Subject: small racing quadcopter for our club customers

Hello,

We supply model flyers. Our customers want a small quadcopter that they race through gates by a live picture from its nose (an "FPV racer"). It belongs to the 150 mm class, measured diagonally from motor to motor. We expect to sell 3,000 a year, ready built but without battery or hand-held radio. Works cost should stay under 70 euros.

It must fly on the packs they already own: two cells, 7.4 V, 450 to 600 mAh, up to 40 g, 56 mm long and 25 to 30 mm wide, with a JST RCY plug. Packs are changed at the field without tools. Without its pack the craft should weigh no more than 100 g, and full thrust should be at least 1.8 times the take-off weight. With propellers on, it has to lie in a 215 x 190 mm tray.

It is flown outdoors in dry weather, from grass and dusty ground. Pilots hit gates, so we would like the frame to take a 100 N push at any motor without breaking. One failed motor drive must not cost the customer all the electronics.

The picture goes out on 5.8 GHz at 25 mW, which needs no licence here. The motors must stop when the radio link is lost. Settings are changed from a computer by USB micro-B, and that cable must never be able to power the motors.

We are a precision parts and small electronics maker, and we want the motors to be of our own make so that spares stay in our hands. Two limits: we have no carbon-fibre sheet, and the thinnest electrical steel in our store is 0.35 mm.

Please send us a design with your reasoning.

Kind regards

## Design

**What the pack has to lift**

At the limits, craft and pack weigh 140 g. A thrust of 1.8 times that is 252 g, or 63 g a rotor. I aim for 68 g a rotor, 272 g in all. For the structure I take twice full thrust, 1.3 N at each propeller. The 100 N push at a motor is some 75 times larger, so it governs the frame.

**Propellers between the tray and the body**

A square layout with a 150 mm diagonal puts the motors 106 mm apart. With 76 mm propellers, the discs would then come within 15 mm of the centreline, where a 30 mm pack already reaches. I spread the motors to 116 mm across and 95 mm along. The diagonal stays 150 mm and the discs keep 20 mm from the centreline.

A 4-inch propeller needs 95 + 102 = 197 mm of a 190 mm tray, and would also strike the top plate, which comes within 44 mm of the front motor axes. A 2.5-inch one needs about a fifth more power for the same thrust, since ideal power goes as one over diameter. So the propeller is 3 inches, with 2.5 inches of pitch. I expect 68 g from it at 19,100 rpm for 4.7 mN m, to be confirmed on a bench.

**Motors that turn it without gears**

A geared motor adds a reducer to each arm. An outrunner has its magnets at the largest radius and drives the propeller directly. Mine is 14 mm across and 13.3 mm high, wound for 4,000 rpm a volt.

That winding gives 60 / (2π x 4,000) = 2.39 mN m an ampere. At 2.2 A, less 0.23 A idle, it gives 4.7 mN m. This only equals the propeller's expected need, with no lasting reserve, and hot magnets give less. Before release the winding must be worked out again for the measured torque and heat. For 0.1 s the speed controller allows 3.5 A and 7.8 mN m, to gather speed. Full speed needs 19,100 / 4,000 + 2.2 x 0.6 = 6.1 V, which leaves 1.3 V for a sagging pack. The copper gives off 2.2² x 0.42 = 2.0 W cold, so base and bell are open to the air. Dry weather allows that.

The core is eleven sheets of 0.35 mm steel. At full speed the field changes at 1.9 kHz, and 0.2 mm sheet would have about a third of the eddy loss, but it is not in store. Two 1.5 x 4 x 2 mm ball bearings carry each shaft. Thrust pulls the rotor upward, against an E-clip and a shim under the lower bearing. The shim is picked last, to leave 0.1 mm of end float.

**One flat plate for four arms**

A moulded shell needs a large tool, and separate arms need joints and screws. The cost aim decides for flat sheet, routed in one go, with all four arms in one plate. Without carbon, the arm plate is glass-epoxy laminate, and the belly, top and camera plates, which carry less, are phenolic.

The arms are 14 mm wide and 2.5 mm thick. At the rear arm's root, 43 mm from the motor, 1.3 N gives 1.3 x 43 / 14.6 = 4 MPa. In phenolic, where I allow 75 MPa, the arm would bear only about 25 N. Meeting 100 N in phenolic needs a plate at least 5 mm thick, which adds about 20 g and takes the craft over its mass limit. In glass-epoxy I allow 200 MPa, so the arm bears 200 x 14.6 / 43 = 68 N for 7 g more. The model has 2.5 mm, and the shortfall stays open until the arm roots and the body are widened.

A belly plate doubles the nose and reaches back under the boards. Its front edge lies nearly 5 mm ahead of the lens, so an upright pole between the propellers meets the plate first. Foam feet keep the lowest screw heads 1.5 mm off the ground.

**A pack on top, boards between**

A pack underneath would need tall feet and would meet the ground first. On top, it lies on a rubber pad and is held by a hook-and-loop strap, so changing it takes no tools. The pad is 3 mm thick, which lifts the pack 1 mm clear of the screw heads.

Six aluminium posts hold the top plate 14 mm above the arm plate. The stack below it takes 3 mm of spacer, two 1.2 mm boards, 6 mm of standoff and 1.3 mm of screw head: 12.7 mm.

**Electronics that fail one at a time**

One board with all four motor drives would save wiring, but one burnt bridge would scrap it. I put a 22 x 12 mm speed controller on each arm, in the propeller's wash. All four are the same board, which also serves the cost aim.

A power board splits the battery behind a 10 A fuse and makes 5 V. The flight controller plugs onto it through an eight-pin header. Header and USB each feed the flight controller through a diode, so USB cannot reach the motors.

At full throttle the craft draws 57 W / 7.4 V = 7.7 A. The RCY plug is rated for 3 A lasting, just under the 3.1 A of a hover at 137 g. The customers' packs fix the plug, so full throttle has to stay in bursts of seconds. An overheated plug can burn a hand or start a fire, so the flight controller times these bursts and eases the throttle back by itself. Burst and rest times have to come from a heating test of the plug before release, which must cover a lasting hover too, and will cost speed on long sprints. As even a hover exceeds the rating, I must also ask you whether the packs can get a larger plug; this is still open.

**Picture, aerials and wires**

Camera, 25 mW transmitter, receiver and antenna are bought, as are bearings, magnets and screws. The camera stands in an upright plate just behind the front posts, midway between arm plate and top plate. It has no tilt, which saves a hinge, but the view dips as the craft leans forward.

The antenna's coax runs round the boards in bends of 9 mm radius, five times its diameter, and a grommet grips it in the top plate. The receiver's aerial leaves at the tail in a guide tube. The battery lead is tied to the power board ahead of its solder joints, so a tug on the plug does not reach them.

**What each process asks of the shape**

- Sheet: routed flat, with rounded inside corners for the cutter.
- Posts, motor bases, bells and flux rings: turned. Bases and bells are then milled for air ports and threads.
- Laminations: stamped, since 132,000 a year repay a progressive die.
- Shafts: headed from wire, then grooved, hardened and ground.
- Propellers: moulded in plain nylon, which fills a 0.4 mm trailing edge. Two hands need two cavities.
- Boards: etched and reflowed. Pads, tape and feet are die-cut.

**Building and mending it**

Each motor is built first and wired to its bare speed controller on the bench. The controller is then sleeved, and the pair goes onto its arm. Belly plate, posts and power board follow. The arms' wires are soldered while the power board lies open, and then the flight controller is plugged on. Radio modules, camera and top plate close the frame. Propellers go on last, after the motor directions are checked.

A propeller comes off with two screws. To change a drive, one takes off the top plate, lifts the flight controller, unsolders three wires, undoes four motor screws and peels the controller off the arm.

**Check against the brief**

- 150 mm class: met, √(116² + 95²) = 150 mm.
- Tray of 215 x 190 mm: met, 192 x 171 mm over the discs.
- Mass of 100 g: not yet sure. I specify 97 g, from a tally of the pieces; the glass-epoxy arm plate takes 19.6 x (1.9 / 1.4 - 1) = 7 g of it more than a phenolic one would. Wires, solder and the small parts on the boards come on top, with 3 g left for them, and may take the craft past 100 g. Their mass must be worked out before release, and any excess saved on the rubber pad and steel screws. To be weighed.
- Thrust of 1.8 times take-off weight: 272 / (97 + 40) = 2.0 on estimate, to be tested.
- Customers' packs, changed without tools: met at 25 mm wide, but for the plug's rating. A 30 mm wide pack pushes the flexible coax 2.2 mm aside just 2.4 mm above its grommet, far tighter than its 9 mm bend, so the grommet has to move outward, and the top plate has to be widened there to hold it.
- 100 N at a motor: missed, about 68 N at the arm's root. At the rear board screws only 11 mm of the body's width is left beside the cooling window. A push at a rear motor acts 44.5 mm away, so without the belly plate's help this section bears 200 x 11.7 / 44.5 = 53 N in bending alone, and less with the twist. Bending alone asks for about 21 mm of width at both places. Before release the widths at the arms' roots and beside the window must therefore be worked out for 100 N, twist included, and the mass they add found elsewhere. Half a millimetre more thickness would add 5 g.
- One failed drive: met, each has its own board.
- 5.8 GHz, 25 mW: met by the bought module.
- Stop on lost link: to be tested.
- USB micro-B: met, the socket faces out on the left. That it cannot power the motors is to be tested.
- Motors of your own make: met for base, core, bell, flux ring and shaft; bearings, magnets and small hardware are bought.
- Dry, dusty ground: the open motors let grit in; to be tested.
- Grass: the blades turn only about 22 mm up, so longer grass catches them. Its length at the clubs has to be asked, and the feet made taller to suit.
- 70 euros: not costed; parts, labour and the share of die and moulds have to be added up before release. Flat plates, one speed controller design and stock M2 screws serve it.

The other weak spots are the plug, even in a hover, the motor's lack of lasting torque reserve, the core loss in 0.35 mm steel and the fixed camera.

The model below does not yet have the wider arm roots and body that 100 N needs, nor the grommet further out for a 30 mm pack.

design.py (build123d, millimetres) builds the pieces and their assembly, and ends with product, the parts list, where each made piece names the folder of its shop programs. Its other words: bodies: what moves as one, the first standing still; joins: how the copies of a body hold; joints: a tree, each at 0 in the pose drawn; flexible: thin and springy; cables: drawn only; order: each copy with the way it comes from, and how far; show: about six seconds of the product at work; in_place: wound, tied or threaded where it sits; yearly: how many are made in a year; spec: the ratings, loads, sizes and flows of such a product; drives: what moves each axis; tools: tool points with their payload; balances: it walks, flies, swims or balances. Part 1 of 2:

FILE: design.py
"""150 mm FPV racing quadcopter. The nose points to -y; the craft's left is +x."""
from math import cos, pi, radians, sin, tan

from build123d import *


MOTOR_X, MOTOR_Y = 58, 47.5
FRONT_SWEEP, REAR_SWEEP = 11, 25
ARM_W, PAD_W, PAD_NECK = 14, 18, 8.5
THICK, THIN = 2.5, 1.5
FOOT_D, FOOT_H, FOOT_IN = 11, 6, 24
POST_H, POST_D, COLLAR_D, END_COLLAR, MID_COLLAR = 14, 3.4, 4, 0.8, 1.2
POST_THREAD = 5.5
FRONT_POST, MID_POST, REAR_POST = (11.5, -53.5), (16, -18), (14, 28)
M2, M2_PITCH, M2_CORE, M2_CLEAR = 2, 0.4, 1.6, 2.2
DECK = FOOT_H + THICK
BELLY_Z = FOOT_H - THICK
ROOF_Z = DECK + POST_H
ROOF_TOP = ROOF_Z + THIN
CLIP_HOLE = 4.2
VENTS = [(-38, (14, 9)), (-17.5, (12, 14)), (1, (12, 12))]  # y and size of the cooling windows under the boards
BELLY_VENT = (-11, (13, 27))
NOSE_WINDOW, NOSE_WINDOW_Y = (17, 9.5), -50.75
LEAD_WINDOW, LEAD_WINDOW_AT = (6, 8), (8, -40.5)
SOCKET_WINDOW, SOCKET_WINDOW_Y = (16, 6), -29.5
TAIL_WINDOW, TAIL_WINDOW_Y = (12, 9), 27
WINDOW_R = 1.5
BATTERY_PAD, BATTERY_PAD_R, BATTERY_PAD_Y, BATTERY_PAD_T = (23, 42), 2, -5, 3
BATTERY_Y = 5  # middle of a 40 g pack, 56 long and 25 to 30 wide; it lies 1 above the screw heads and leans the coax aside, and the craft balances within 2.5 of its centre
TAPE, TAPE_R, TAPE_T = (14, 9), 1, 1
STRAP_Y, STRAP_W, STRAP_T, STRAP_R, STRAP_Z, STRAP_WAIST = 3, 9, 1.1, 17.2, 37.6, 12
LOBE_R, BODY_X, TAIL_X = 2.8, MID_POST[0] + 3, REAR_POST[0] + 3
SHOULDER_X, SHOULDER_Y = 17, STRAP_Y - STRAP_W / 2 - 0.3
GROMMET_AT, GROMMET_D, GROMMET_RIM, GROMMET_LIP = (-13.7, -4.2), 3, 4.2, 0.6  # the strap closes the keyhole's mouth
TIE_W, TIE_T, TIE_HEAD, TIE_SPAN = 1.8, 0.7, (3.6, 3.2, 2.4), 3.6
AERIAL_X, AERIAL_Y, AERIAL_TIE_Y, AERIAL_TUBE = -5, 38.5, 40.5, (2, 1, 37)
# Outlines: the corners (x, y, radius) of the +x half, nose first
WAIST, TAIL = [(BODY_X, -16, 10), (13, 6, 12)], [(11, 43.5, 4)]
REAR_ROOTS = (18.5, 8), (16, 2)  # x and radius where the rear arm's two edges meet the body
BELLY_NOSE = [(2.5, -61, 3), (5, -62, 3), (10.5, -62, 4), (15.5, -53, 5)]
BELLY_TAIL = [(15.5, -41, 5), (13.5, -35, 5), (13, 6.5, 3)]
TOP_OUTLINE = [(3, -56.5, 3), (7.5, -59.5, 3), (12, -59.5, 3), (14.5, -55, 4), (14.5, -41, 4), (13.5, -35, 5), (BODY_X, -21, 5), (BODY_X, -14.5, 5),
               (SHOULDER_X, SHOULDER_Y, 1.5), (STRAP_WAIST, SHOULDER_Y, 0), (STRAP_WAIST, 16, 8), (TAIL_X, 25.5, 4), (TAIL_X, 30.5, 3), (10.5, 37, 4), (4, 36, 8)]
POWER_OUTLINE = [(9.5, -24.5, 1), (9.5, -19.5, 1), (14, -16.5, 1.5), (14, -12, 1.5), (12.7, -9.5, 2), (12.7, 8.5, 2), (14, 11, 1.5), (14, 17.5, 1.5)]

# ---- Camera
CAMERA_Y, CAMERA_Z = -49, 15.5
SLOT_W, TAB_W, EAR_W, CAMERA_PLATE_W, SHOULDER_PLAY = 1.8, 4, 20, 16, 0.2
HOLDER_W, HOLDER_L, HOLDER_PLAY = 11, 3.2, 0.3
LENS_D, LENS_L, LENS_THREAD, GLASS_D, PUPIL_D = 9.8, 8, 8, 6.6, 4

# ---- Motor, 1104 size, 9 slots and 12 poles; heights from the face that stands on the arm
MOTOR_D, BASE_H, BASE_CHAMFER = 14, 3.6, 0.8
MOTOR_PCD = 9  # 11xx motor seat: four M2 on a 9 mm circle
NOTCH_W, NOTCH_H, PORT_IN, PORT_OUT, PORT_R = 3, 1.5, 3.3, 6.1, 0.8
TUBE_D, TUBE_TOP, TUBE_BORE, SHOULDER_D = 5, 10.2, 3.2, 5.8
BEARING_D, BEARING_H, INNER_RING_D, BEARING_PRESS = 4, 2, 2.2, 0.01  # bearing 681X, 1.5 x 4 x 2; a tighter seat would take its play
STATOR_D, STATOR_Z, SLOTS, TOOTH_W, YOKE_R, SHOE_R, SLOT_MOUTH = 11, 5.1, 9, 1.1, 3.1, 4.8, 0.6
LAMINATIONS, LAMINATION_T, VARNISH = 11, 0.35, 0.01
STACK_H = LAMINATIONS * (LAMINATION_T + VARNISH) - VARNISH
KEY_D, KEY_ANGLE = 0.7, 180  # notch under a tooth, by which the stacking mandrel clocks every sheet
COAT_T, END_TURN = 0.1, 1.1
RING_Z, RING_TOP, RING_BORE = 3.9, 10.8, 13
POLES, MAGNET_H, MAGNET_ARC, AIR_GAP = 12, 4.5, 24, 0.2
FINGER_H, POCKET_ARC = 0.8, MAGNET_ARC + 0.5  # twelve fingers on the bell's spigot space the magnets
BOND = 0.04  # play on the diameter of a bonded seat
SPIGOT_Z, CEILING_Z, RECESS_D = 9.3, 10.5, 12
RIM_TOP, BELL_TOP, SEAT_D = 11.3, 13.3, 8
SPOKES, SPOKE_W, VENT_IN, VENT_OUT, VENT_R = 6, 1.2, 3.9, 5.9, 0.8
SHAFT_D, SHAFT_END, SHAFT_TOP, SHAFT_PRESS, SHAFT_CHAMFER = 1.5, -1.4, 16.7, 0.02, 0.15
CLIP_D, CLIP_T, GROOVE_D, GROOVE_W, END_FLOAT = 3, 0.3, 1.2, 0.4, 0.1  # E-ring JIS B 2805, size 1.2
SHIM_T = 0.2  # the parts between collar and clip stray by 0.1, so the shim is picked last, from 0.1 to 0.3 in steps of 0.05
CLIP_Z = -SHIM_T - CLIP_T
GROOVE_Z = CLIP_Z - END_FLOAT
LEAD_IN = 0.1
LEAD_OUT, LEAD_UP, LEAD_BEND = 7.9, 4.2, 2.1  # radii at which the leads' sleeve ends and rises, and its bend

# ---- Drive. Nine coils of 11 turns of 0.22 wire, in star, have 0.42 ohm between leads, and 0.6 hot with bridge, shunt and leads.
# That would let the motor run on to 23,000 rpm and 3 A, so each speed controller measures its current and holds the winding to
# STEADY_AMPS (2.4 W in the copper, about 100 C in the wash), and to PEAK_AMPS for 0.1 s while the rotor gathers speed.
VOLTS, KV, LOOP_OHMS, FULL_RPM = 7.4, 4000, 0.6, 19100
IDLE_AMPS, STEADY_AMPS, PEAK_AMPS = 0.23, 2.2, 3.5
FUSE_AMPS, BOARD_WATTS = 10, 3
TORQUE_PER_AMP = 60 / (2 * pi * KV)
FULL_WATTS = 4 * STEADY_AMPS * (FULL_RPM / KV + STEADY_AMPS * LOOP_OHMS) + BOARD_WATTS

# ---- Propeller, 3 x 2.5 inch: 68 g at 19,100 rpm, for 4.7 mN m. T-mount: a 1.5 shaft between two M2 at 5 mm
PROP_SCREWS, HUB_W, HUB_H, HUB_BORE, HUB_SCREW, BLADE_MID = 5, 5.2, 3.6, 1.55, M2_CLEAR, 1.8
BLADE_EDGE = 0.4  # trailing edge, as thin as plain nylon fills
AEROFOIL = [(0.025, 0.32, -0.19), (0.1, 0.57, -0.25), (0.3, 0.77, -0.23), (0.6, 0.65, -0.2)]  # Clark Y: share of the chord; back and face as shares of the thickness
BLADE = [  # radius, leading edge, trailing edge, rise from one to the other, thickness
    (3.6, 1.9, -1.9, 1.7, 1.7), (6, 2.6, -2.6, 2.4, 1.7), (10, 3.7, -3.8, 2.9, 1.6), (16, 4.5, -4.5, 3.3, 1.4),
    (22, 4.6, -4.5, 3.3, 1.2), (28, 4.2, -3.9, 2.9, 1), (33, 3.7, -3.3, 2.1, 0.9), (37.9, 3, -2.6, 1.5, 0.8)]

# ---- Boards; places on a board are measured from its middle
STACK_Y, STACK_PITCH = -11, (20, 28)
SPACER_D, SPACER_H, STANDOFF_H, POWER_T, CONTROL_T = 4, 3, 6, 1.2, 1.2
POWER_Z = DECK + SPACER_H
CONTROL_Z = POWER_Z + POWER_T + STANDOFF_H
LEAD_D, LEAD_TIE_Y = 1.8, -22  # the battery lead is tied to the power board ahead of its joints
BATTERY_PADS = {"+": (2.2, -15.6), "-": (-2.2, -15.6)}
FEED_PADS = {"front": [(5.6, -22.6), (8.1, -21.6), (7, -18.6)], "rear": [(5.8, 12.4), (5.2, 15.6), (2.6, 15.6)]}  # of the left arms, forward lead first
VIDEO_PADS = {"+": (0.9, 13), "-": (-0.9, 13)}
LINK_AT, LINK_PINS, LINK_PITCH, LINK, LINK_BASE = (-9.8, -6.5), (2, 4), 1.27, (3.2, 5.2), 1.5  # pin header between the boards
CONTROL_W, CONTROL_FRONT, CONTROL_REAR, COAX_NOTCH = 27, -23.5, 17, 1.5
PORT_AT, PORT = (0.5, -18.7), (12, 2.9, 4.25)  # JST SH, 10 pins, top entry
RADIO_AT, RADIO = (9.8, -19.9), (5, 4.25, 2.9)  # JST SH, 3 pins, side entry
# USB micro-B, under the left edge and facing out: a plug of 10.6 x 8.5 passes 1.2 behind the middle post and 0.85 under the top plate
USB_AT, USB = (11.7, 1.5), (7.5, 5, 2.6)
ESC_L, ESC_W, ESC_T, ESC_UNDER, ESC_OVER = 22, 12, 0.8, 1.15, 1.25
ESC_PADS = {"+": (-9.7, -3.4), "signal": (-9.9, 0), "-": (-9.7, 3.4)}
PHASE_PADS = [(9.8, -3.4), (9.8, 0), (9.8, 3.4)]
SLEEVE_L, SLEEVE_T, LABEL, LABEL_R, LABEL_T = 25, 0.15, (18, 11), 0.5, 0.1
ESC_Z = DECK + TAPE_T + SLEEVE_T + ESC_UNDER
ESC_IN = {"front": 22.5, "rear": 25.5}
MODULE_Z, MODULE_T = DECK + TAPE_T, 0.8
TRANSMITTER_Y, TRANSMITTER_W, RECEIVER_Y, RECEIVER = 17, 17, 31.5, (15, 10)
PLUG, PLUG_PITCH, PLUG_AT, PLUG_YAW, PLUG_RISE = (6.2, 18, 4), 2.5, (10, -28.7, 34.9), -9, 17  # JST RCY
ANTENNA_AT, ANTENNA_LEAN, COAX_D, DIPOLE_D, DIPOLE_L, WHIP_L = (-15.7, -4.2, 33.7), 28, 1.8, 3.7, 14.8, 9
COAX_BEND, COAX_KNEE, COAX_DIP = 5 * COAX_D, (-17.5, 8.5), 14.5  # least bend radius of RG178, and the two corners of its way under the top plate

ROTORS = {  # place, heading of the arm, heading of the blades, 1 for anticlockwise from above
    "front left": ((MOTOR_X, -MOTOR_Y), -FRONT_SWEEP, 107, -1),
    "front right": ((-MOTOR_X, -MOTOR_Y), 180 + FRONT_SWEEP, 106, 1),
    "rear right": ((-MOTOR_X, MOTOR_Y), 180 - REAR_SWEEP, 63, -1),
    "rear left": ((MOTOR_X, MOTOR_Y), REAR_SWEEP, 112, 1)}
UP = (Align.CENTER, Align.CENTER, Align.MIN)
DOWN = (Align.CENTER, Align.CENTER, Align.MAX)


def pair(x, y):
    return [(x, y), (-x, y)]


def turned(u, v, angle, about=(0, 0)):
    a = radians(angle)
    return about[0] + u * cos(a) - v * sin(a), about[1] + u * sin(a) + v * cos(a)


POSTS = pair(*FRONT_POST) + pair(*MID_POST) + pair(*REAR_POST)
STACK_HOLES = pair(STACK_PITCH[0] / 2, -STACK_PITCH[1] / 2) + pair(STACK_PITCH[0] / 2, STACK_PITCH[1] / 2)
STACK = [(x, y + STACK_Y) for x, y in STACK_HOLES]
BASE_HOLES = [turned(MOTOR_PCD / 2, 0, 45 + 90 * k) for k in range(4)]
MOTOR_SCREWS = [turned(*hole, heading, at) for at, heading, _, _ in ROTORS.values() for hole in BASE_HOLES]


def tie_holes(x, y):
    return [(x + side * (TIE_SPAN + TIE_T) / 2, y) for side in (1, -1)]


def feed_pads(name):
    """Plus, throttle and minus of an arm on the power board. All four speed controllers are alike, so on the right minus lies forward."""
    end, side = name.split()[0], 1 if name.endswith("left") else -1
    return [(side * x, y) for x, y in FEED_PADS[end][::side]]


def rounded(corners):
    """A face through corners (x, y, radius), anticlockwise."""
    with BuildSketch(mode=Mode.PRIVATE) as face:
        Polygon(*[c[:2] for c in corners], align=None)
        for x, y, r in corners:
            if r:
                fillet(face.vertices().sort_by_distance((x, y, 0))[0], r)
    return face.sketch


def symmetric(half):
    """A face from the corners of its +x half, nose first."""
    return rounded(half + [(-x, y, r) for x, y, r in reversed(half)])


def revolved(profile):
    """The section (radius, z) of a round piece, ready to revolve about Z."""
    with BuildSketch(Plane.XZ, mode=Mode.PRIVATE) as section:
        with BuildLine():
            Polyline(*profile, close=True)
        make_face()
    return section.sketch


# ---------------------------------------------------------------- frame
def arm_corners(rotor, front_root, rear_root):
    """An arm with its eight-sided motor pad, from the x of its front root to that of its rear root."""
    at, heading, _, _ = ROTORS[rotor]
    half, flat = ARM_W / 2, PAD_W / 2
    side = flat * tan(radians(22.5))
    root = lambda x, v: (x - at[0] + v * sin(radians(heading))) / cos(radians(heading))
    corners = [(root(front_root[0], -half), -half, front_root[1]), (-PAD_NECK, -half, 4), (-side, -flat, 4), (side, -flat, 3), (flat, -side, 3),
               (flat, side, 3), (side, flat, 3), (-side, flat, 4), (-PAD_NECK, half, 4), (root(rear_root[0], half), half, rear_root[1])]
    return [(*turned(u, v, heading, at), r) for u, v, r in corners]


def make_arm_plate():
    notch, lobe, tip = NOSE_WINDOW[0] / 2, FRONT_POST[0] + LOBE_R, FRONT_POST[1] - LOBE_R
    nose = [(notch, CAMERA_Y + SLOT_W / 2, 0), (notch, tip, 2.5), (lobe, tip, LOBE_R)]
    front, rear = arm_corners("front left", (lobe, 3), (BODY_X, 3)), arm_corners("rear left", *REAR_ROOTS)
    with BuildPart() as plate:
        with BuildSketch():
            add(symmetric(nose + front + WAIST + rear + TAIL))
            with Locations((0, CAMERA_Y)):  # takes the camera plate's ears
                SlotCenterToCenter(EAR_W + 0.2, SLOT_W, mode=Mode.SUBTRACT)
            for y, size in VENTS:
                with Locations((0, y)):
                    RectangleRounded(*size, WINDOW_R, mode=Mode.SUBTRACT)
        extrude(amount=THICK)
        with Locations(*POSTS, *STACK, *MOTOR_SCREWS, *tie_holes(AERIAL_X, AERIAL_TIE_Y)):
            Hole(M2_CLEAR / 2)
        with Locations(*[at for at, *_ in ROTORS.values()]):
            Hole(CLIP_HOLE / 2)
    return plate.part


def make_belly_plate():
    with BuildPart() as plate:
        with BuildSketch():
            add(symmetric(BELLY_NOSE + BELLY_TAIL))
            for y, size in [(NOSE_WINDOW_Y, NOSE_WINDOW), VENTS[0], BELLY_VENT]:
                with Locations((0, y)):
                    RectangleRounded(*size, WINDOW_R, mode=Mode.SUBTRACT)
        extrude(amount=THICK)
        with Locations(*pair(*FRONT_POST), *STACK):
            Hole(M2_CLEAR / 2)
    return plate.part


def make_top_plate():
    flare, mouth = -GROMMET_AT[0] - STRAP_WAIST, SHOULDER_Y - GROMMET_AT[1]
    with BuildPart() as plate:
        with BuildSketch() as outline:
            add(symmetric(TOP_OUTLINE))
            with Locations(GROMMET_AT):  # keyhole for the antenna's grommet
                Circle(GROMMET_D / 2, mode=Mode.SUBTRACT)
                Polygon((-COAX_D / 2, 0), (COAX_D / 2, 0), (flare, mouth), (-flare, mouth), align=None, mode=Mode.SUBTRACT)
            fillet(outline.vertices().sort_by_distance((STRAP_WAIST, SHOULDER_Y, 0))[0], 0.8)
            with Locations((0, CAMERA_Y)):
                SlotCenterToCenter(TAB_W + 1.4, SLOT_W, mode=Mode.SUBTRACT)
            for size, places in ((LEAD_WINDOW, pair(*LEAD_WINDOW_AT)), (SOCKET_WINDOW, [(0, SOCKET_WINDOW_Y)]), (TAIL_WINDOW, [(0, TAIL_WINDOW_Y)])):
                with Locations(*places):
                    RectangleRounded(*size, WINDOW_R, mode=Mode.SUBTRACT)
        extrude(amount=THIN)
        with Locations(*POSTS):
            Hole(M2_CLEAR / 2)
    return plate.part


def make_camera_plate():
    """Drawn lying; y is the height above the belly plate. Its ears stand on that plate, its shoulders under the top plate."""
    shoulder, side = ROOF_Z - FOOT_H - SHOULDER_PLAY, CAMERA_PLATE_W / 2
    half = [(EAR_W / 2, 0, 0.3), (EAR_W / 2, THICK, 0.3), (side, THICK + 2, 2), (side, shoulder, 0.5), (TAB_W / 2, shoulder, 0.8), (TAB_W / 2, shoulder + THIN, 0.3)]
    with BuildPart() as plate:
        with BuildSketch():
            add(symmetric(half))
            with Locations((0, CAMERA_Z - FOOT_H)):
                RectangleRounded(HOLDER_W + HOLDER_PLAY, HOLDER_W + HOLDER_PLAY, WINDOW_R, mode=Mode.SUBTRACT)
        extrude(amount=THIN)
    return plate.part


def make_post():
    with BuildPart() as post:
        Cylinder(POST_D / 2, POST_H, align=UP)
        with Locations((0, 0, END_COLLAR / 2), (0, 0, POST_H - END_COLLAR / 2)):
            Cylinder(COLLAR_D / 2, END_COLLAR)
        with Locations((0, 0, POST_H / 2)):
            Cylinder(COLLAR_D / 2, MID_COLLAR)
        Hole(M2_CORE / 2)
        with Locations(Plane.XY.offset(POST_H), Plane.YX):
            Hole(M2 / 2, POST_THREAD)
    return post.part


def make_foot():
    with BuildPart() as foot:
        with BuildSketch():
            Circle(FOOT_D / 2)
        extrude(amount=FOOT_H)
    return foot.part


def sheet(size, radius, thickness):
    with BuildPart() as cut:
        with BuildSketch():
            RectangleRounded(*size, radius)
        extrude(amount=thickness)
    return cut.part


def make_battery_pad():
    return sheet(BATTERY_PAD, BATTERY_PAD_R, BATTERY_PAD_T)


def make_mounting_tape():
    return sheet(TAPE, TAPE_R, TAPE_T)


def make_label():
    return sheet(LABEL, LABEL_R, LABEL_T)


def make_strap():
    """Hook-and-loop tape, once round the top plate and lapped on itself down the left side."""
    side, under, inner = STRAP_WAIST + STRAP_T / 2, ROOF_Z - STRAP_T / 2, STRAP_R - STRAP_T - 0.02
    with BuildPart() as strap:
        with BuildSketch(Plane.XZ):
            with BuildLine():
                lap = CenterArc((0, STRAP_Z), inner, 92, -107)
                Spline(lap @ 1, (side, ROOF_Z + 0.5), tangents=(lap % 1, (0, -1)), tangent_scalars=(1, 0.6))
                FilletPolyline((side, ROOF_Z + 0.5), (side, under), (-side, under), (-side, ROOF_Z + 0.5), radius=STRAP_T / 2 + 0.05)
                loop = CenterArc((0, STRAP_Z), STRAP_R, 195, -195)
                Spline((-side, ROOF_Z + 0.5), loop @ 0, tangents=((0, 1), loop % 0), tangent_scalars=(0.6, 1))
                Line(loop @ 1, (STRAP_R, ROOF_TOP + 1))
                offset(amount=STRAP_T / 2, side=Side.BOTH)
            make_face()
        extrude(amount=STRAP_W / 2, both=True)
    return strap.part


# ---------------------------------------------------------------- motor
def make_motor_base():
    rim, tube, seat, bore = MOTOR_D / 2, (TUBE_D - BOND) / 2, (BEARING_D - BEARING_PRESS) / 2, TUBE_BORE / 2
    with BuildPart() as base:
        revolve(revolved([
            (seat + LEAD_IN, 0), (rim - BASE_CHAMFER, 0), (rim, BASE_CHAMFER), (rim, BASE_H), (SHOULDER_D / 2, BASE_H), (SHOULDER_D / 2, STATOR_Z),
            (tube, STATOR_Z), (tube, TUBE_TOP - LEAD_IN), (tube - LEAD_IN, TUBE_TOP), (seat + LEAD_IN, TUBE_TOP), (seat, TUBE_TOP - LEAD_IN),
            (seat, TUBE_TOP - BEARING_H), (bore, TUBE_TOP - BEARING_H), (bore, BEARING_H), (seat, BEARING_H), (seat, LEAD_IN)]), Axis.Z)
        with BuildSketch():  # air ports; the leads leave through the inboard one
            with PolarLocations((PORT_IN + PORT_OUT) / 2, 4):
                RectangleRounded(PORT_OUT - PORT_IN, NOTCH_W, PORT_R)
        extrude(amount=BASE_H, mode=Mode.SUBTRACT)
        with BuildSketch():
            with PolarLocations(PORT_OUT, 4):
                Rectangle(PORT_OUT - PORT_IN, NOTCH_W)
        extrude(amount=NOTCH_H, mode=Mode.SUBTRACT)
        with Locations(*BASE_HOLES):
            Hole(M2 / 2)
    return base.part


def slot_corners():
    """One winding slot about +x, (x, y, radius), running out past the rim."""
    lean = 180 / SLOTS
    half = [(*turned(YOKE_R, -TOOTH_W / 2, lean), 0.2), (*turned(SHOE_R, -TOOTH_W / 2, lean), 0.2), (SHOE_R + 0.3, SLOT_MOUTH / 2, 0), (STATOR_D / 2 + 0.4, SLOT_MOUTH / 2, 0)]
    return [(x, -y, r) for x, y, r in half] + half[::-1]


def lamination_outline():
    slot = rounded(slot_corners())
    with BuildSketch(mode=Mode.PRIVATE) as outline:
        Circle(STATOR_D / 2)
        Circle(TUBE_D / 2, mode=Mode.SUBTRACT)
        with PolarLocations(0, SLOTS):
            add(slot, mode=Mode.SUBTRACT)
        with Locations(turned(TUBE_D / 2, 0, KEY_ANGLE)):
            Circle(KEY_D / 2, mode=Mode.SUBTRACT)
    return outline.sketch


def make_lamination():
    with BuildPart() as lamination:
        extrude(lamination_outline(), amount=LAMINATION_T)
    return lamination.part


def make_stator_coat():
    """Epoxy on the slots and both ends of the bonded stack; rim, bore and seat are masked. z = 0 is the middle of the stack."""
    slot, steel = rounded(slot_corners()), lamination_outline()
    with BuildSketch() as lined:
        add(slot)
        offset(amount=-COAT_T, kind=Kind.INTERSECTION)
    with BuildPart() as coat:
        with BuildSketch():
            Circle(STATOR_D / 2 - COAT_T)
            Circle(SHOULDER_D / 2 + COAT_T / 2, mode=Mode.SUBTRACT)
            with PolarLocations(0, SLOTS):
                add(lined.sketch, mode=Mode.SUBTRACT)
        extrude(amount=STACK_H / 2 + COAT_T, both=True)
        extrude(steel, amount=STACK_H / 2, both=True, mode=Mode.SUBTRACT)
    return coat.part


def make_winding():
    """Nine coils of eleven turns, in star, and the crossover wires under them; z = 0 is the middle of the stack."""
    with BuildPart() as coil:
        for reach in (YOKE_R + 0.2, SHOE_R - 0.2):
            with BuildSketch(Plane.YZ.offset(reach)):
                SlotOverall(STACK_H + 2 * END_TURN, 2 * reach * tan(radians(180 / SLOTS)) - 0.15, rotation=90)
        loft()
        Box(STATOR_D, TOOTH_W + 2 * COAT_T + 0.02, STACK_H + 2 * COAT_T + 0.02, mode=Mode.SUBTRACT)
    with BuildPart() as winding:
        with PolarLocations(0, SLOTS, 180 / SLOTS):
            add(coil.part)
        with BuildSketch(Plane.XY.offset(-STACK_H / 2 - END_TURN - 0.1)):
            Circle(YOKE_R + 0.6)
            Circle(SHOULDER_D / 2 + 0.1, mode=Mode.SUBTRACT)
        extrude(amount=0.5)
    return winding.part


def tube(outside, bore, height):
    with BuildPart() as ring:
        Cylinder(outside / 2, height, align=UP)
        Hole(bore / 2)
    return ring.part


def make_bearing_outer():
    with BuildPart() as ring:
        add(tube(BEARING_D, INNER_RING_D + 0.06, BEARING_H))
        with Locations(Plane.XY.offset(BEARING_H), Plane.YX):  # the shields lie below the faces
            Hole(TUBE_BORE / 2 + 0.05, 0.12)
    return ring.part


def make_bearing_inner():
    return tube(INNER_RING_D, SHAFT_D, BEARING_H)


def make_shim():
    return tube(INNER_RING_D, SHAFT_D + 0.05, SHIM_T)


def make_clip():
    with BuildPart() as clip:
        with BuildSketch():
            Circle(CLIP_D / 2)
            Circle(GROOVE_D / 2, mode=Mode.SUBTRACT)
            Polygon((0, -0.5), (0.6, -0.5), (CLIP_D / 2, -0.9), (CLIP_D / 2, 0.9), (0.6, 0.5), (0, 0.5), align=None, mode=Mode.SUBTRACT)
        extrude(amount=CLIP_T)
    return clip.part


def make_shaft():
    """The bell is pressed down to the collar, which then stands on the upper bearing's inner ring."""
    with BuildPart() as shaft:
        with Locations((0, 0, SHAFT_END)):
            Cylinder(SHAFT_D / 2, SHAFT_TOP - SHAFT_END, align=UP)
        chamfer(shaft.edges().filter_by(GeomType.CIRCLE), SHAFT_CHAMFER)
        with Locations((0, 0, TUBE_TOP)):
            Cylinder(INNER_RING_D / 2, CEILING_Z - TUBE_TOP, align=UP)
        with BuildSketch(Plane.XY.offset(GROOVE_Z)):
            Circle(SHAFT_D)
            Circle(GROOVE_D / 2, mode=Mode.SUBTRACT)
        extrude(amount=GROOVE_W, mode=Mode.SUBTRACT)
    return shaft.part


def make_lead_sleeve():
    """Shrink tube round the three leads, in at the base's notch and up through its port."""
    with BuildPart() as sleeve:
        with BuildLine(Plane.XZ) as way:
            FilletPolyline((-LEAD_OUT, NOTCH_H / 2), (-LEAD_UP, NOTCH_H / 2), (-LEAD_UP, BASE_H + LEAD_IN), radius=LEAD_BEND)
        with BuildSketch(Plane.YZ.offset(-LEAD_OUT)):
            with Locations((0, NOTCH_H / 2)):
                SlotOverall(NOTCH_W - BOND, NOTCH_H - BOND)
            offset(amount=-SLEEVE_T, mode=Mode.SUBTRACT)
        sweep(path=way.line)
    return sleeve.part


def make_flux_ring():
    return tube(MOTOR_D, RING_BORE, RING_TOP - RING_Z)


def make_magnet():
    inner, outer = STATOR_D / 2 + AIR_GAP, (RING_BORE - BOND) / 2
    with BuildPart() as magnet:
        revolve(revolved([(inner, 0), (outer, 0), (outer, MAGNET_H), (inner, MAGNET_H)]), Axis.Z, MAGNET_ARC)
    return magnet.part


def bell_vent():
    """The opening between two spokes, about +x."""
    with BuildSketch(mode=Mode.PRIVATE) as vents:
        Circle(VENT_OUT)
        Circle(VENT_IN, mode=Mode.SUBTRACT)
        with PolarLocations(VENT_OUT, SPOKES, 180 / SPOKES):
            Rectangle(2 * VENT_OUT, SPOKE_W, mode=Mode.SUBTRACT)
    vent = vents.faces().sort_by(Axis.X)[0].rotate(Axis.Z, 180)
    return vent.fillet_2d(VENT_R, vent.vertices())


def make_bell():
    rim, spigot, bore, tips = MOTOR_D / 2, (RING_BORE - BOND) / 2, (SHAFT_D - SHAFT_PRESS) / 2, SPIGOT_Z - FINGER_H
    vent = bell_vent()
    with BuildPart() as bell:
        revolve(revolved([
            (bore, CEILING_Z + SHAFT_CHAMFER), (bore + SHAFT_CHAMFER, CEILING_Z), (RECESS_D / 2, CEILING_Z), (RECESS_D / 2, tips), (spigot - LEAD_IN, tips), (spigot, tips + LEAD_IN),
            (spigot, RING_TOP), (rim - LEAD_IN, RING_TOP), (rim, RING_TOP + LEAD_IN), (rim, RIM_TOP), (SEAT_D / 2, BELL_TOP), (bore, BELL_TOP)]), Axis.Z)
        with BuildSketch(Plane.XY.offset(tips)):  # a pocket for each magnet's end
            with PolarLocations(0, POLES):
                Polygon(*[turned(r, 0, side * POCKET_ARC / 2) for r, side in ((VENT_IN, -1), (rim, -1), (rim, 1), (VENT_IN, 1))], align=None)
        extrude(amount=FINGER_H, mode=Mode.SUBTRACT)
        with BuildSketch(Plane.XY.offset(CEILING_Z)):
            with PolarLocations(0, SPOKES, 180 / SPOKES):
                add(vent)
        extrude(amount=BELL_TOP - CEILING_Z, mode=Mode.SUBTRACT)
        with Locations(*pair(PROP_SCREWS / 2, 0)):
            Hole(M2 / 2, BELL_TOP + 1)
    return bell.part


def chord(row, hand):
    """Trailing and leading edge (y, z) of a row of BLADE, for the blade along +x; the mould parts along them."""
    _, lead, trail, rise, _ = row
    return (hand * trail, BLADE_MID - rise / 2 + BLADE_EDGE / 2), (hand * lead, BLADE_MID + rise / 2)


def propeller(hand):
    roots = [at[0] ** 0.5 for at in AEROFOIL] + [1]
    steps = [1 - r for r in roots[::-1]] + [1] + [1 + r for r in roots]
    with BuildPart() as blade:
        for row in BLADE:  # a round nose, a nearly flat face and a thin trailing edge
            tail, nose = (Vector(edge) for edge in chord(row, hand))
            land = (nose - tail).normalized().rotate(Axis.Z, -90 * hand) * BLADE_EDGE
            back, face = ([nose + (tail + land / 2 - nose) * at[0] + Vector(0, at[side] * row[4]) for at in AEROFOIL] for side in (1, 2))
            with BuildSketch(Plane.YZ.offset(row[0])):
                with BuildLine():
                    add(Edge.make_spline([tail, *back[::-1], nose, *face, tail + land], parameters=steps))
                    Line(tail + land, tail)
                make_face()
        loft()
    with BuildPart() as prop:
        with BuildSketch():
            SlotCenterToCenter(PROP_SCREWS, HUB_W)
        extrude(amount=HUB_H)
        fillet(prop.edges().group_by(Axis.Z)[-1], 0.4)
        with PolarLocations(0, 2):
            add(blade.part)
        Hole(HUB_BORE / 2)
        with Locations(*pair(PROP_SCREWS / 2, 0)):
            Hole(HUB_SCREW / 2)
    return prop.part


def make_propeller_ccw():
    return propeller(1)


def make_propeller_cw():
    return propeller(-1)


# ---------------------------------------------------------------- boards and electrics
def board(outline, thickness, holes=()):
    with BuildPart() as bare:
        extrude(outline, amount=thickness)
        if holes:
            with Locations(*holes):
                Hole(M2_CLEAR / 2)
    return bare.part


def make_power_board():
    return board(symmetric(POWER_OUTLINE), POWER_T, STACK_HOLES + tie_holes(0, LEAD_TIE_Y))


def make_flight_controller():
    """The antenna's coax passes in a notch of the right edge."""
    side, y = CONTROL_W / 2, GROMMET_AT[1] - STACK_Y
    notch = [(-side, y + 4, 1), (COAX_NOTCH - side, y + 2.5, 1), (COAX_NOTCH - side, y - 1, 1), (-side, y - 2.5, 1)]
    corners = [(side, CONTROL_FRONT, 1.5), (side, CONTROL_REAR, 1.5), (-side, CONTROL_REAR, 1.5), *notch, (-side, CONTROL_FRONT, 1.5)]
    return board(rounded(corners), CONTROL_T, STACK_HOLES)


def make_speed_controller():
    return board(symmetric([(ESC_L / 2, -ESC_W / 2, 0.6), (ESC_L / 2, ESC_W / 2, 0.6)]), ESC_T)


def make_sleeve():
    """Shrink tube as it lies on the speed controller; z = 0 is the board's underside."""
    high, flat = ESC_T + ESC_OVER, LABEL[0] / 2 + 0.3
    rows = [  # x, width, underside, top, corner: the feed wires enter above the board, the motor leads leave below it
        (-SLEEVE_L / 2, ESC_W - 1, -0.1, high, 0.9), (-ESC_L / 2, ESC_W, -0.6, high, 0.55), (-flat, ESC_W, -ESC_UNDER, high, 0.5),
        (flat, ESC_W, -ESC_UNDER, high, 0.5), (ESC_L / 2, ESC_W, -ESC_UNDER, 1.5, 0.55), (SLEEVE_L / 2, ESC_W - 2, -ESC_UNDER, 0.8, 0.85)]
    with BuildPart() as sleeve:
        for wall, mode in ((SLEEVE_T, Mode.ADD), (0, Mode.SUBTRACT)):
            for x, width, under, top, corner in rows:
                with BuildSketch(Plane.YZ.offset(x)):
                    with Locations((0, (top + under) / 2)):
                        RectangleRounded(width + 2 * wall, top - under + 2 * wall, corner + wall)
            loft(ruled=True, mode=mode)
    return sleeve.part


def make_receiver_socket():
    length, depth, height = PORT
    with BuildPart() as socket:
        Box(*PORT, align=UP)
        with Locations((0, 0.3, height)):
            Box(length - 1.4, depth - 1.6, height - 1.2, align=DOWN, mode=Mode.SUBTRACT)
        with Locations((0, 0.3, 1.2)):
            with GridLocations(1, 1, 10, 1):
                Box(0.25, 0.6, height - 1.6, align=UP)
    return socket.part


def make_link_header():
    with BuildPart() as header:
        Box(*LINK, LINK_BASE, align=UP)
        with GridLocations(LINK_PITCH, LINK_PITCH, *LINK_PINS):
            Box(0.4, 0.4, LINK_BASE + 3, align=UP)
    return header.part


def make_link_socket():
    with BuildPart() as socket:
        Box(*LINK, STANDOFF_H - LINK_BASE, align=UP)
        with GridLocations(LINK_PITCH, LINK_PITCH, *LINK_PINS):
            Box(0.45, 0.45, 3.5, align=UP, mode=Mode.SUBTRACT)
    return socket.part


def radio_nose(grip=0):
    """Section of the three-pin plug in its socket; the two ribs key it, and grip."""
    width, depth, height = RADIO
    with BuildSketch(Plane.XZ.offset(-depth / 2), mode=Mode.PRIVATE) as section:
        with Locations((0, height / 2)):
            Rectangle(width - 1.8, height - 1)
        with Locations((0, height / 2 + 0.5)):
            Rectangle(width - 1 + grip, 0.5)
    return section.sketch


def make_radio_socket():
    """Its mouth looks to +y."""
    with BuildPart() as socket:
        Box(*RADIO, align=UP)
        extrude(radio_nose(), amount=3, mode=Mode.SUBTRACT)
    return socket.part


def make_radio_plug():
    width, depth, height = RADIO
    with BuildPart() as plug:
        extrude(radio_nose(0.06), amount=3)
        with Locations((0, depth / 2 + 1, height / 2)):
            Box(width, 2, height - 0.4)
    return plug.part


def make_usb_socket():
    """Its mouth looks to +y."""
    width, depth, height = USB
    with BuildPart() as socket:
        with BuildSketch(Plane.XZ.offset(-depth / 2)):
            with Locations((0, height / 2)):
                RectangleRounded(width, height, 0.6)
        extrude(amount=depth)
        with BuildSketch(Plane.XZ.offset(-depth / 2)):
            with Locations((0, height / 2)):
                RectangleRounded(6.9, 1.85, 0.4)
                Rectangle(5, 0.6, mode=Mode.SUBTRACT)
        extrude(amount=3.5, mode=Mode.SUBTRACT)
    return socket.part


def make_camera():
    """Sensor board and lens holder; z is the line of sight, 0 the board's front."""
    with BuildPart() as camera:
        with BuildSketch():
            RectangleRounded(HOLDER_W, HOLDER_W, WINDOW_R)
        extrude(amount=HOLDER_L)
        with BuildSketch():
            RectangleRounded(15, 13, 0.8)
        extrude(amount=-1)
        with Locations((2.5, 0, -1)):  # video processor
            Box(7, 7, 1, align=DOWN)
        with Locations((-4.2, 0, -1)):  # lead socket
            Box(4.6, 3, 2.4, align=DOWN)
        with Locations((0, 0, HOLDER_L)):
            Hole(LENS_THREAD / 2, HOLDER_L - 0.3)
    return camera.part


def make_lens():
    """M8 x 0.5 lens with its knurled lock ring."""
    ring_top, head = HOLDER_L + 1.2, LENS_D / 2
    with BuildPart() as lens:
        revolve(revolved([
            (0, 0.8), (LENS_THREAD / 2, 0.8), (LENS_THREAD / 2, HOLDER_L), (head + 0.2, HOLDER_L), (head + 0.2, ring_top), (LENS_THREAD / 2, ring_top), (LENS_THREAD / 2, ring_top + 0.4),
            (head, ring_top + 0.4), (head, LENS_L - 0.3), (head - 0.3, LENS_L), (head - 0.8, LENS_L), (GLASS_D / 2, LENS_L - 0.6), (GLASS_D / 2, LENS_L - 1.4), (0, LENS_L - 1.4)]), Axis.Z)
        with BuildSketch(Plane.XY.offset(HOLDER_L)):
            with PolarLocations(head + 0.25, 24):
                Circle(0.3)
        extrude(amount=ring_top - HOLDER_L, mode=Mode.SUBTRACT)
    return lens.part


def make_lens_glass():
    """A domed front element in a flat ring."""
    with BuildPart() as glass:
        with BuildSketch(Plane.XZ):
            with BuildLine():
                Polyline((0, 1.4), (0, 0), (GLASS_D / 2, 0), (GLASS_D / 2, 0.7), (PUPIL_D / 2 + 0.6, 0.7), (PUPIL_D / 2 + 0.4, 0.5), (PUPIL_D / 2, 0.5), (PUPIL_D / 2, 0.8))
                TangentArc((0, 1.4), (PUPIL_D / 2, 0.8), tangent=(1, 0))
            make_face()
        revolve(axis=Axis.Z)
    return glass.part


def module(size, parts):
    """A bought board and the bodies on it: x, y, length, width, height."""
    with BuildPart() as unit:
        add(sheet(size, 0.8, MODULE_T))
        for x, y, *body in parts:
            with Locations((x, y, MODULE_T)):
                Box(*body, align=UP)
    return unit.part


def make_video_transmitter():
    shield, coil, button = (1.5, 2.5, 12, 10, 1.8), (6, -5, 3, 3, 1.5), (-6.5, 5.5, 2.4, 3.4, 1.4)
    return module((TRANSMITTER_W, TRANSMITTER_W), [shield, coil, button])


def make_receiver():
    radio, processor, crystal, button = (-3.5, 1.5, 4, 4, 0.9), (3, 0, 5, 5, 0.9), (-0.3, 3.7, 2, 1.6, 0.6), (6.4, 3, 1.6, 2.8, 1.2)
    return module(RECEIVER, [radio, processor, crystal, button])


def make_antenna_coax():
    """It lies on the transmitter's pad, runs slack round the board stack and rises through the grommet."""
    start = (-6.6, TRANSMITTER_Y + 2, MODULE_Z + MODULE_T + COAX_D / 2)
    over = (*GROMMET_AT, ROOF_TOP + GROMMET_LIP)
    lean = Vector(-sin(radians(ANTENNA_LEAN)), 0, cos(radians(ANTENNA_LEAN)))
    with BuildPart() as coax:
        with BuildLine() as way:
            slack = FilletPolyline(start, (*COAX_KNEE, start[2]), (*GROMMET_AT, COAX_DIP), over, radius=COAX_BEND)
            Spline(over, ANTENNA_AT, tangents=((0, 0, 1), lean))
        with BuildSketch(Plane(start, z_dir=slack % 0)):
            Circle(COAX_D / 2)
        sweep(path=way.line)
    return coax.part


def make_antenna_grommet():
    """Its bore is 0.1 under the coax, and grips it."""
    with BuildPart() as grommet:
        Cylinder(GROMMET_D / 2, THIN, align=UP)
        with Locations((0, 0, -GROMMET_LIP / 2), (0, 0, THIN + GROMMET_LIP / 2)):
            Cylinder(GROMMET_RIM / 2, GROMMET_LIP)
        fillet([grommet.edges().group_by(Axis.Z)[end][0] for end in (0, -1)], 0.3)
        Hole((COAX_D - 0.1) / 2)
    return grommet.part


def make_aerial_tube():
    return tube(*AERIAL_TUBE)


def cable_tie(plate, d, places):
    """A tie through two holes of a plate and over what lies on it, with its head beneath; z = 0 is the plate's underside."""
    with BuildSketch(Plane.XZ) as held:
        Rectangle(TIE_SPAN, plate, align=(Align.CENTER, Align.MIN))
        with Locations(*[(x, plate + d / 2) for x in places]):
            Circle(d / 2)
        make_hull()
    with BuildPart() as tie:
        with BuildSketch(Plane.XZ):
            add(held.sketch_local)
            offset(amount=TIE_T)
            add(held.sketch_local, mode=Mode.SUBTRACT)
        extrude(amount=TIE_W / 2, both=True)
        with Locations((TIE_SPAN / 2, 0, 0)):
            Box(*TIE_HEAD, align=DOWN)
    return tie.part


def make_lead_tie():
    return cable_tie(POWER_T, LEAD_D - 0.1, (-LEAD_D / 2, LEAD_D / 2))


def make_aerial_tie():
    return cable_tie(THICK, AERIAL_TUBE[0], (0,))


def make_antenna_sleeve():
    r, neck = DIPOLE_D / 2, DIPOLE_D / 2 - 0.6
    with BuildPart() as sleeve:
        revolve(revolved([(0, 0), (neck, 0), (neck, 1.4), (r, 2.6), (r, DIPOLE_L - 5), (neck, DIPOLE_L - 1.5), (neck, DIPOLE_L), (0, DIPOLE_L)]), Axis.Z)
        fillet(sleeve.edges().filter_by(GeomType.CIRCLE).filter_by_position(Axis.Z, 1, DIPOLE_L - 1), 1.5)
    return sleeve.part


def make_antenna_tip():
    with BuildPart() as tip:
        with Locations((0, 0, DIPOLE_L)):
            Cylinder(0.45, WHIP_L, align=UP)
    return tip.part


def make_battery_plug():
    """The wires enter at y = 0, the mouth looks to +y."""
    width, length, height = PLUG
    with BuildPart() as plug:
        with BuildSketch(Plane.XZ):
            RectangleRounded(width, height, 0.4)
        extrude(amount=-length)
        with BuildSketch(Plane.XZ):
            with GridLocations(PLUG_PITCH, 1, 2, 1):
                Rectangle(2.1, 2.4)
        extrude(amount=-3, mode=Mode.SUBTRACT)
        with BuildSketch(Plane.XZ.offset(-length)):
            Rectangle(width - 1, height - 1.2)
            with GridLocations(PLUG_PITCH, 1, 2, 1):
                Rectangle(0.64, 0.64, mode=Mode.SUBTRACT)
        extrude(amount=7, mode=Mode.SUBTRACT)
        with Locations(*pair(width / 2, length * 0.45)):  # latch recesses
            Box(0.5, 3, height - 1.4, mode=Mode.SUBTRACT)
    return plug.part


# ---------------------------------------------------------------- fasteners
def screw(length, head_d=3.8, head_h=2, edge=0.2, key=1.5):
    """An M2 screw with a hexagon socket; a large edge radius makes it a button head."""
    with BuildPart() as part:
        Cylinder(head_d / 2, head_h, align=UP)
        fillet(part.edges().group_by(Axis.Z)[-1], edge)
        Cylinder(M2 / 2, length, align=DOWN)
        chamfer(part.edges().group_by(Axis.Z)[0], 0.24)
        with BuildSketch(Plane.XY.offset(head_h)):
            RegularPolygon(key / 2, 6, major_radius=False)
        extrude(amount=-0.55 * head_h, mode=Mode.SUBTRACT)
    return part.part


def make_standoff():
    with BuildPart() as standoff:
        with BuildSketch():
            RegularPolygon(SPACER_D / 2, 6, major_radius=False, rotation=30)
        extrude(amount=STANDOFF_H)
        Hole(M2 / 2)
    return standoff.part

# ---------------------------------------------------------------- places
ARMS = {name: Pos(*at, DECK) * Rot(0, 0, heading) for name, (at, heading, _, _) in ROTORS.items()}
SPINS = {name: Pos(*at, DECK) * Rot(0, 0, blades) for name, (at, _, blades, _) in ROTORS.items()}
ESCS = {name: arm * Pos(-ESC_IN[name.split()[0]], 0, ESC_Z - DECK) for name, arm in ARMS.items()}
CAMERA = Pos(0, CAMERA_Y + THIN / 2, CAMERA_Z) * Rot(90, 0, 0)
DIPOLE = Pos(*ANTENNA_AT) * Rot(0, -ANTENNA_LEAN, 0)
PLUG_PLACE = Pos(*PLUG_AT) * Rot(0, 0, PLUG_YAW) * Rot(PLUG_RISE, 0, 0)
POWER, CONTROL = Pos(0, STACK_Y, POWER_Z), Pos(0, STACK_Y, CONTROL_Z)
FLIP = Rot(180, 0, 0)
RADIO_PLACE = CONTROL * Pos(*RADIO_AT, 0) * Rot(0, 0, -90) * FLIP

if __name__ == "__main__":
    post, foot, tape, label, sleeve, esc = make_post(), make_foot(), make_mounting_tape(), make_label(), make_sleeve(), make_speed_controller()
    base, lamination, winding, outer, inner = make_motor_base(), make_lamination(), make_winding(), make_bearing_outer(), make_bearing_inner()
    bell, ring, magnet, shaft, shim, clip = make_bell(), make_flux_ring(), make_magnet(), make_shaft(), make_shim(), make_clip()
    cw, ccw, spacer, standoff = make_propeller_cw(), make_propeller_ccw(), tube(SPACER_D, M2_CLEAR, SPACER_H), make_standoff()
    m2x6, m2x8, m2x12 = (screw(length) for length in (6, 8, 12))
    button4, button5, button6 = (screw(length, 3.5, 1.3, 1, 1.3) for length in (4, 5, 6))
    coat, lead_sleeve, seats = make_stator_coat(), make_lead_sleeve(), (0, TUBE_TOP - BEARING_H)
    assembly = Compound(children=[
        Pos(0, 0, FOOT_H) * make_arm_plate(),  # Arm plate-1
        Pos(0, 0, BELLY_Z) * make_belly_plate(),  # Belly plate-1
        Pos(0, 0, ROOF_Z) * make_top_plate(),  # Top plate-1
        Pos(0, CAMERA_Y + THIN / 2, FOOT_H) * Rot(90, 0, 0) * make_camera_plate(),  # Camera plate-1
        *[Pos(*at, DECK) * post for at in POSTS],  # Post
        *[Pos(*at, BELLY_Z) * FLIP * m2x8 for at in POSTS[:2]],  # Nose screw
        *[Pos(*at, FOOT_H) * FLIP * m2x6 for at in POSTS[2:]],  # Post screw
        *[Pos(*at, ROOF_TOP) * m2x6 for at in POSTS],  # Post screw
        *[arm * Pos(-FOOT_IN, 0, -DECK) * foot for arm in ARMS.values()],  # Foot
        Pos(0, BATTERY_PAD_Y, ROOF_TOP) * make_battery_pad(),  # Battery pad-1
        Pos(0, STRAP_Y, 0) * make_strap(),  # Strap-1
        *[arm * base for arm in ARMS.values()],  # Motor base
        *[Pos(*at, FOOT_H) * FLIP * button5 for at in MOTOR_SCREWS],  # Motor screw
        *[arm * Pos(0, 0, STATOR_Z + k * (LAMINATION_T + VARNISH)) * lamination for arm in ARMS.values() for k in range(LAMINATIONS)],  # Lamination
        *[arm * Pos(0, 0, STATOR_Z + STACK_H / 2) * coat for arm in ARMS.values()],  # Stator coat
        *[arm * Pos(0, 0, STATOR_Z + STACK_H / 2) * winding for arm in ARMS.values()],  # Winding
        *[arm * lead_sleeve for arm in ARMS.values()],  # Lead sleeve
        *[arm * Pos(0, 0, z) * outer for arm in ARMS.values() for z in seats],  # Bearing outer ring
        *[spin * Pos(0, 0, z) * inner for spin in SPINS.values() for z in seats],  # Bearing inner ring
        *[spin * shaft for spin in SPINS.values()],  # Shaft
        *[spin * Pos(0, 0, -SHIM_T) * shim for spin in SPINS.values()],  # Shim
        *[spin * Pos(0, 0, CLIP_Z) * clip for spin in SPINS.values()],  # Clip
        *[spin * bell for spin in SPINS.values()],  # Bell
        *[spin * Pos(0, 0, RING_Z) * ring for spin in SPINS.values()],  # Flux ring
        *[spin * Pos(0, 0, SPIGOT_Z - MAGNET_H) * Rot(0, 0, 360 / POLES * k - MAGNET_ARC / 2) * magnet for spin in SPINS.values() for k in range(POLES)],  # Magnet
        *[SPINS[name] * Pos(0, 0, BELL_TOP) * cw for name in ROTORS if ROTORS[name][3] < 0],  # Propeller CW
        *[SPINS[name] * Pos(0, 0, BELL_TOP) * ccw for name in ROTORS if ROTORS[name][3] > 0],  # Propeller CCW
        *[spin * Pos(*at, BELL_TOP + HUB_H) * button6 for spin in SPINS.values() for at in pair(PROP_SCREWS / 2, 0)],  # Propeller screw
        *[at * esc for at in ESCS.values()],  # Speed controller
        *[at * sleeve for at in ESCS.values()],  # Sleeve
        *[at * Pos(0, 0, ESC_T + ESC_OVER + SLEEVE_T) * label for at in ESCS.values()],  # Label
        *[at * Pos(0, 0, DECK - ESC_Z) * tape for at in ESCS.values()],  # Mounting tape
        *[Pos(0, y, DECK) * tape for y in (TRANSMITTER_Y, RECEIVER_Y)],  # Mounting tape
        *[Pos(*at, BELLY_Z) * FLIP * m2x12 for at in STACK],  # Stack screw
        *[Pos(*at, DECK) * spacer for at in STACK],  # Spacer
        POWER * make_power_board(),  # Power board-1
        POWER * Pos(0, LEAD_TIE_Y, 0) * make_lead_tie(),  # Lead tie-1
        POWER * Pos(*LINK_AT, POWER_T) * make_link_header(),  # Link header-1
        POWER * Pos(*LINK_AT, POWER_T + LINK_BASE) * make_link_socket(),  # Link socket-1
        *[Pos(*at, POWER_Z + POWER_T) * standoff for at in STACK],  # Standoff
        CONTROL * make_flight_controller(),  # Flight controller-1
        *[Pos(*at, CONTROL_Z + CONTROL_T) * button4 for at in STACK],  # Board screw
        CONTROL * Pos(*PORT_AT, CONTROL_T) * make_receiver_socket(),  # Receiver socket-1
        CONTROL * Pos(*USB_AT, -USB[2]) * Rot(0, 0, -90) * make_usb_socket(),  # USB socket-1
        RADIO_PLACE * make_radio_socket(),  # Radio socket-1
        RADIO_PLACE * make_radio_plug(),  # Radio plug-1
        CAMERA * make_camera(),  # Camera-1
        CAMERA * make_lens(),  # Lens-1
        CAMERA * Pos(0, 0, LENS_L - 1.4) * make_lens_glass(),  # Lens glass-1
        Pos(0, TRANSMITTER_Y, MODULE_Z) * make_video_transmitter(),  # Video transmitter-1
        Pos(0, RECEIVER_Y, MODULE_Z) * make_receiver(),  # Receiver-1
        Pos(AERIAL_X, AERIAL_Y, DECK + AERIAL_TUBE[0] / 2) * Rot(-90, 0, 0) * make_aerial_tube(),  # Aerial tube-1
        Pos(AERIAL_X, AERIAL_TIE_Y, FOOT_H) * make_aerial_tie(),  # Aerial tie-1
        Pos(0, 0, 0) * make_antenna_coax(),  # Antenna coax-1
        Pos(*GROMMET_AT, ROOF_Z) * make_antenna_grommet(),  # Antenna grommet-1
        DIPOLE * make_antenna_sleeve(),  # Antenna sleeve-1
        DIPOLE * make_antenna_tip(),  # Antenna tip-1
        PLUG_PLACE * make_battery_plug(),  # Battery plug-1
    ])


# ---------------------------------------------------------------- wiring
def spot(place, x, y, z):
    return (place * Pos(x, y, z)).position


def wire(d, colour, *points):
    """An insulated lead through points of the frame."""
    p = [Vector(q) for q in points]
    legs = [(b - a).normalized() for a, b in zip(p, p[1:])]
    ways = [legs[0], *[(a + b).normalized() for a, b in zip(legs, legs[1:])], legs[-1]]
    return {"d": d, "finish": f"{colour} plastic", "through": [["frame", [round(v, 2) for v in q], [round(v, 3) for v in w]] for q, w in zip(p, ways)]}


def arm_wires(name):
    """Feed, return and throttle signal of one speed controller, and its three motor leads."""
    end, side = name.split()[0], 1 if name.endswith("left") else -1
    lanes = {  # the forward, the middle and the rearward lead of a left arm
        "front": [[(16.8, -44.4, 9.7), (12.2, -43, 11), (9.4, -39.6, 13.2), (7, -36, 13.8)],
                  [(18, -39.8, 10), (14, -37.8, 12), (10.8, -35.2, 13.6)],
                  [(19, -36.2, 11.2), (15, -34, 12.8), (11, -31.4, 14)]],
        "rear": [[(17, 22, 11.4), (13, 15.5, 12.6), (9, 10.2, 14.8), (6.6, 5.8, 15)],
                 [(17.6, 25.3, 12), (11.2, 18, 13.2), (7, 11, 14.4)],
                 [(17.4, 27.8, 13), (10.4, 20.5, 14), (4.8, 11, 14.6)]]}[end][::side]
    leads = []
    for (x, y), lane, pad, d, colour in zip(ESC_PADS.values(), lanes, feed_pads(name), (1.7, 1.3, 1.7), ("#e8452c", "white", "black")):
        leads.append(wire(d, colour, spot(ESCS[name], x, y, ESC_T + 0.35), spot(ESCS[name], -SLEEVE_L / 2, y, ESC_T + 0.3), *[(side * u, v, z) for u, v, z in lane], spot(POWER, *pad, POWER_T + 0.2)))
    bend = [turned(0, -LEAD_BEND, angle, (-LEAD_UP - LEAD_BEND, NOTCH_H / 2 + LEAD_BEND)) for angle in (15, 45, 75)]
    way = [(-LEAD_OUT, NOTCH_H / 2 + LEAD_IN), *bend, (-LEAD_UP + LEAD_IN, RING_Z + 0.2)]
    for x, y in PHASE_PADS:
        leads.append(wire(0.7, "black", spot(ESCS[name], x, y, -0.35), spot(ESCS[name], SLEEVE_L / 2, 0.55 * y, -0.6), *[spot(ARMS[name], u, y / 4.5, z) for u, z in way]))
    return leads


def battery_lead(pole, colour, side, *way):
    """From the plug, down through the top plate's left window and along the power board, under the tie."""
    lying = [spot(POWER, side * LEAD_D / 2, LEAD_TIE_Y + y, POWER_T + LEAD_D / 2) for y in (-1.5, 1.5)]
    return wire(LEAD_D, colour, *[spot(PLUG_PLACE, -side * PLUG_PITCH / 2, y, 0) for y in (2.9, -1.5)], *way, *lying, spot(POWER, *BATTERY_PADS[pole], POWER_T + 0.6))


# Rails
#   VBAT  7.4 V from a 2-cell pack through the keyed RCY plug, 20 AWG and a 10 A fuse on the power board. A bridge draws its winding's
#         current for its duty only: in all 3.1 A in a hover (1.2 A a winding at 56%), 7.7 A at full throttle (2.2 A at 82%), 13 A for 0.1 s.
#         The plug's lasting rating is 3 A, just under the hover; like all racers of this size the craft takes more through it in bursts of seconds.
#         The flight controller times these bursts and eases the throttle back.
#   5 V   2 A step-down converter on the power board: transmitter and camera 0.4 A behind an LC filter; flight controller and receiver
#         0.15 A through the pin header and a diode. USB feeds those two alone, through a second diode, and nothing on the power board.
#   3.3 V one regulator on the flight controller (processor, gyro) and one on each speed controller.
# Loads
#   Motors 1 to 4: three 28 AWG leads each from the bridge on its arm (7 A: 4 A rms in each of its 5 A and 12 A MOSFETs), which has 22 AWG
#     feed and return and a white throttle wire from the power board. They have no brake or encoder; back-EMF times the bridge.
#     A shunt and its amplifier let the processor hold the winding's current, and switch off a rotor that stays blocked for 0.5 s.
#   Flight controller: no soldered wires; 5 V, ground, battery sense and the four throttles pass the pin header.
#     A TVS array behind the USB socket clamps both data lines and the bus supply
#   Gyro and accelerometer: SPI on the flight controller. Battery voltage: divider on the power board, read at an ADC
#     input, by which the flight controller warns and cuts the throttle back before the pack is flat.
#   Receiver: 5 V, ground and PPM by the keyed three-pin plug; the ten-pin socket is free for a receiver with one wire a channel.
#     Its aerial leaves at the tail in a guide tube, with the last 31 clear of plates and pack.
#   Camera: 5 V, ground and video to the transmitter; coax on to the dipole.
#   Stop: the disarm switch or the receiver's failsafe stops all four throttle outputs; pulling the plug cuts the drives, with USB in or out.
cables = [
    battery_lead("+", "#e8452c", 1, (8.8, -37.6, 30.4), (8.6, -41.4, 23.3), (5, -41.2, 17.4), (1.8, -37.8, 14.3)),
    battery_lead("-", "black", -1, (10.5, -36.4, 29.8), (8.4, -39, 23.3), (3.6, -40.4, 19), (0, -38.2, 15.2)),
    *[lead for name in ROTORS for lead in arm_wires(name)],
    *[wire(0.8, colour, spot(POWER, *pad, POWER_T), (pad[0] / 2, 5, 14), (pad[0] / 2, 8.4, 13), (pad[0], TRANSMITTER_Y - 6.5, MODULE_Z + MODULE_T)) for pad, colour in zip(VIDEO_PADS.values(), ("red", "black"))],
    *[wire(0.7, colour, spot(CAMERA, -4.2 + k, 0, -3.4), (-4.2 + k, -39, 16.4), (-3.4 + k, -28, 16.8), (-2 + k, -8, 16.6), (-1.4 + k, 6, 16.4), (-1.6 + k, 11, 14.4), (-2 + 1.2 * k, TRANSMITTER_Y - 4, MODULE_Z + MODULE_T))
      for k, colour in zip((-1, 0, 1), ("red", "black", "yellow"))],
    *[wire(0.7, colour, spot(RADIO_PLACE, -k, RADIO[1] / 2 + 2, RADIO[2] / 2), (2.6 + 0.7 * k, -29.8 + 0.7 * k, 17.2), (1.4 + k, -26, 17), (3.6 + k, -14, 16.4), (1.8 + k, -2, 16.6), (1.8 + k, 10, 17),
           (1.8 + k, 22, 14.6), (1.8 + 1.5 * k, RECEIVER_Y - 4, MODULE_Z + MODULE_T)) for k, colour in zip((-1, 0, 1), ("red", "black", "white"))],
    wire(0.6, "grey", (AERIAL_X, RECEIVER_Y + 4.4, MODULE_Z + MODULE_T + 0.3), *[(AERIAL_X, AERIAL_Y + y, DECK + AERIAL_TUBE[0] / 2) for y in (0.5, 3, 6, AERIAL_TUBE[2] - 1)]),  # receiver aerial
]


# ---------------------------------------------------------------- product
def copies(piece, count, group=0):
    return [f"{piece}-{group * count + k + 1}" for k in range(count)]


def put(what, way, travel):
    return {"put": [what] if isinstance(what, str) else what, "from": list(way), "travel": travel}


def thread(male, start, end, d=M2, pitch=M2_PITCH):
    return {"male": male, "d": d, "pitch": pitch, "from": [0, 0, start], "to": [0, 0, end]}


ABOVE, BELOW = (0, 0, 1), (0, 0, -1)
PROPS = ["Propeller CW-1", "Propeller CCW-1", "Propeller CW-2", "Propeller CCW-2"]
bodies, joins, motor_steps = {"frame": ["Arm plate-1"]}, [], []
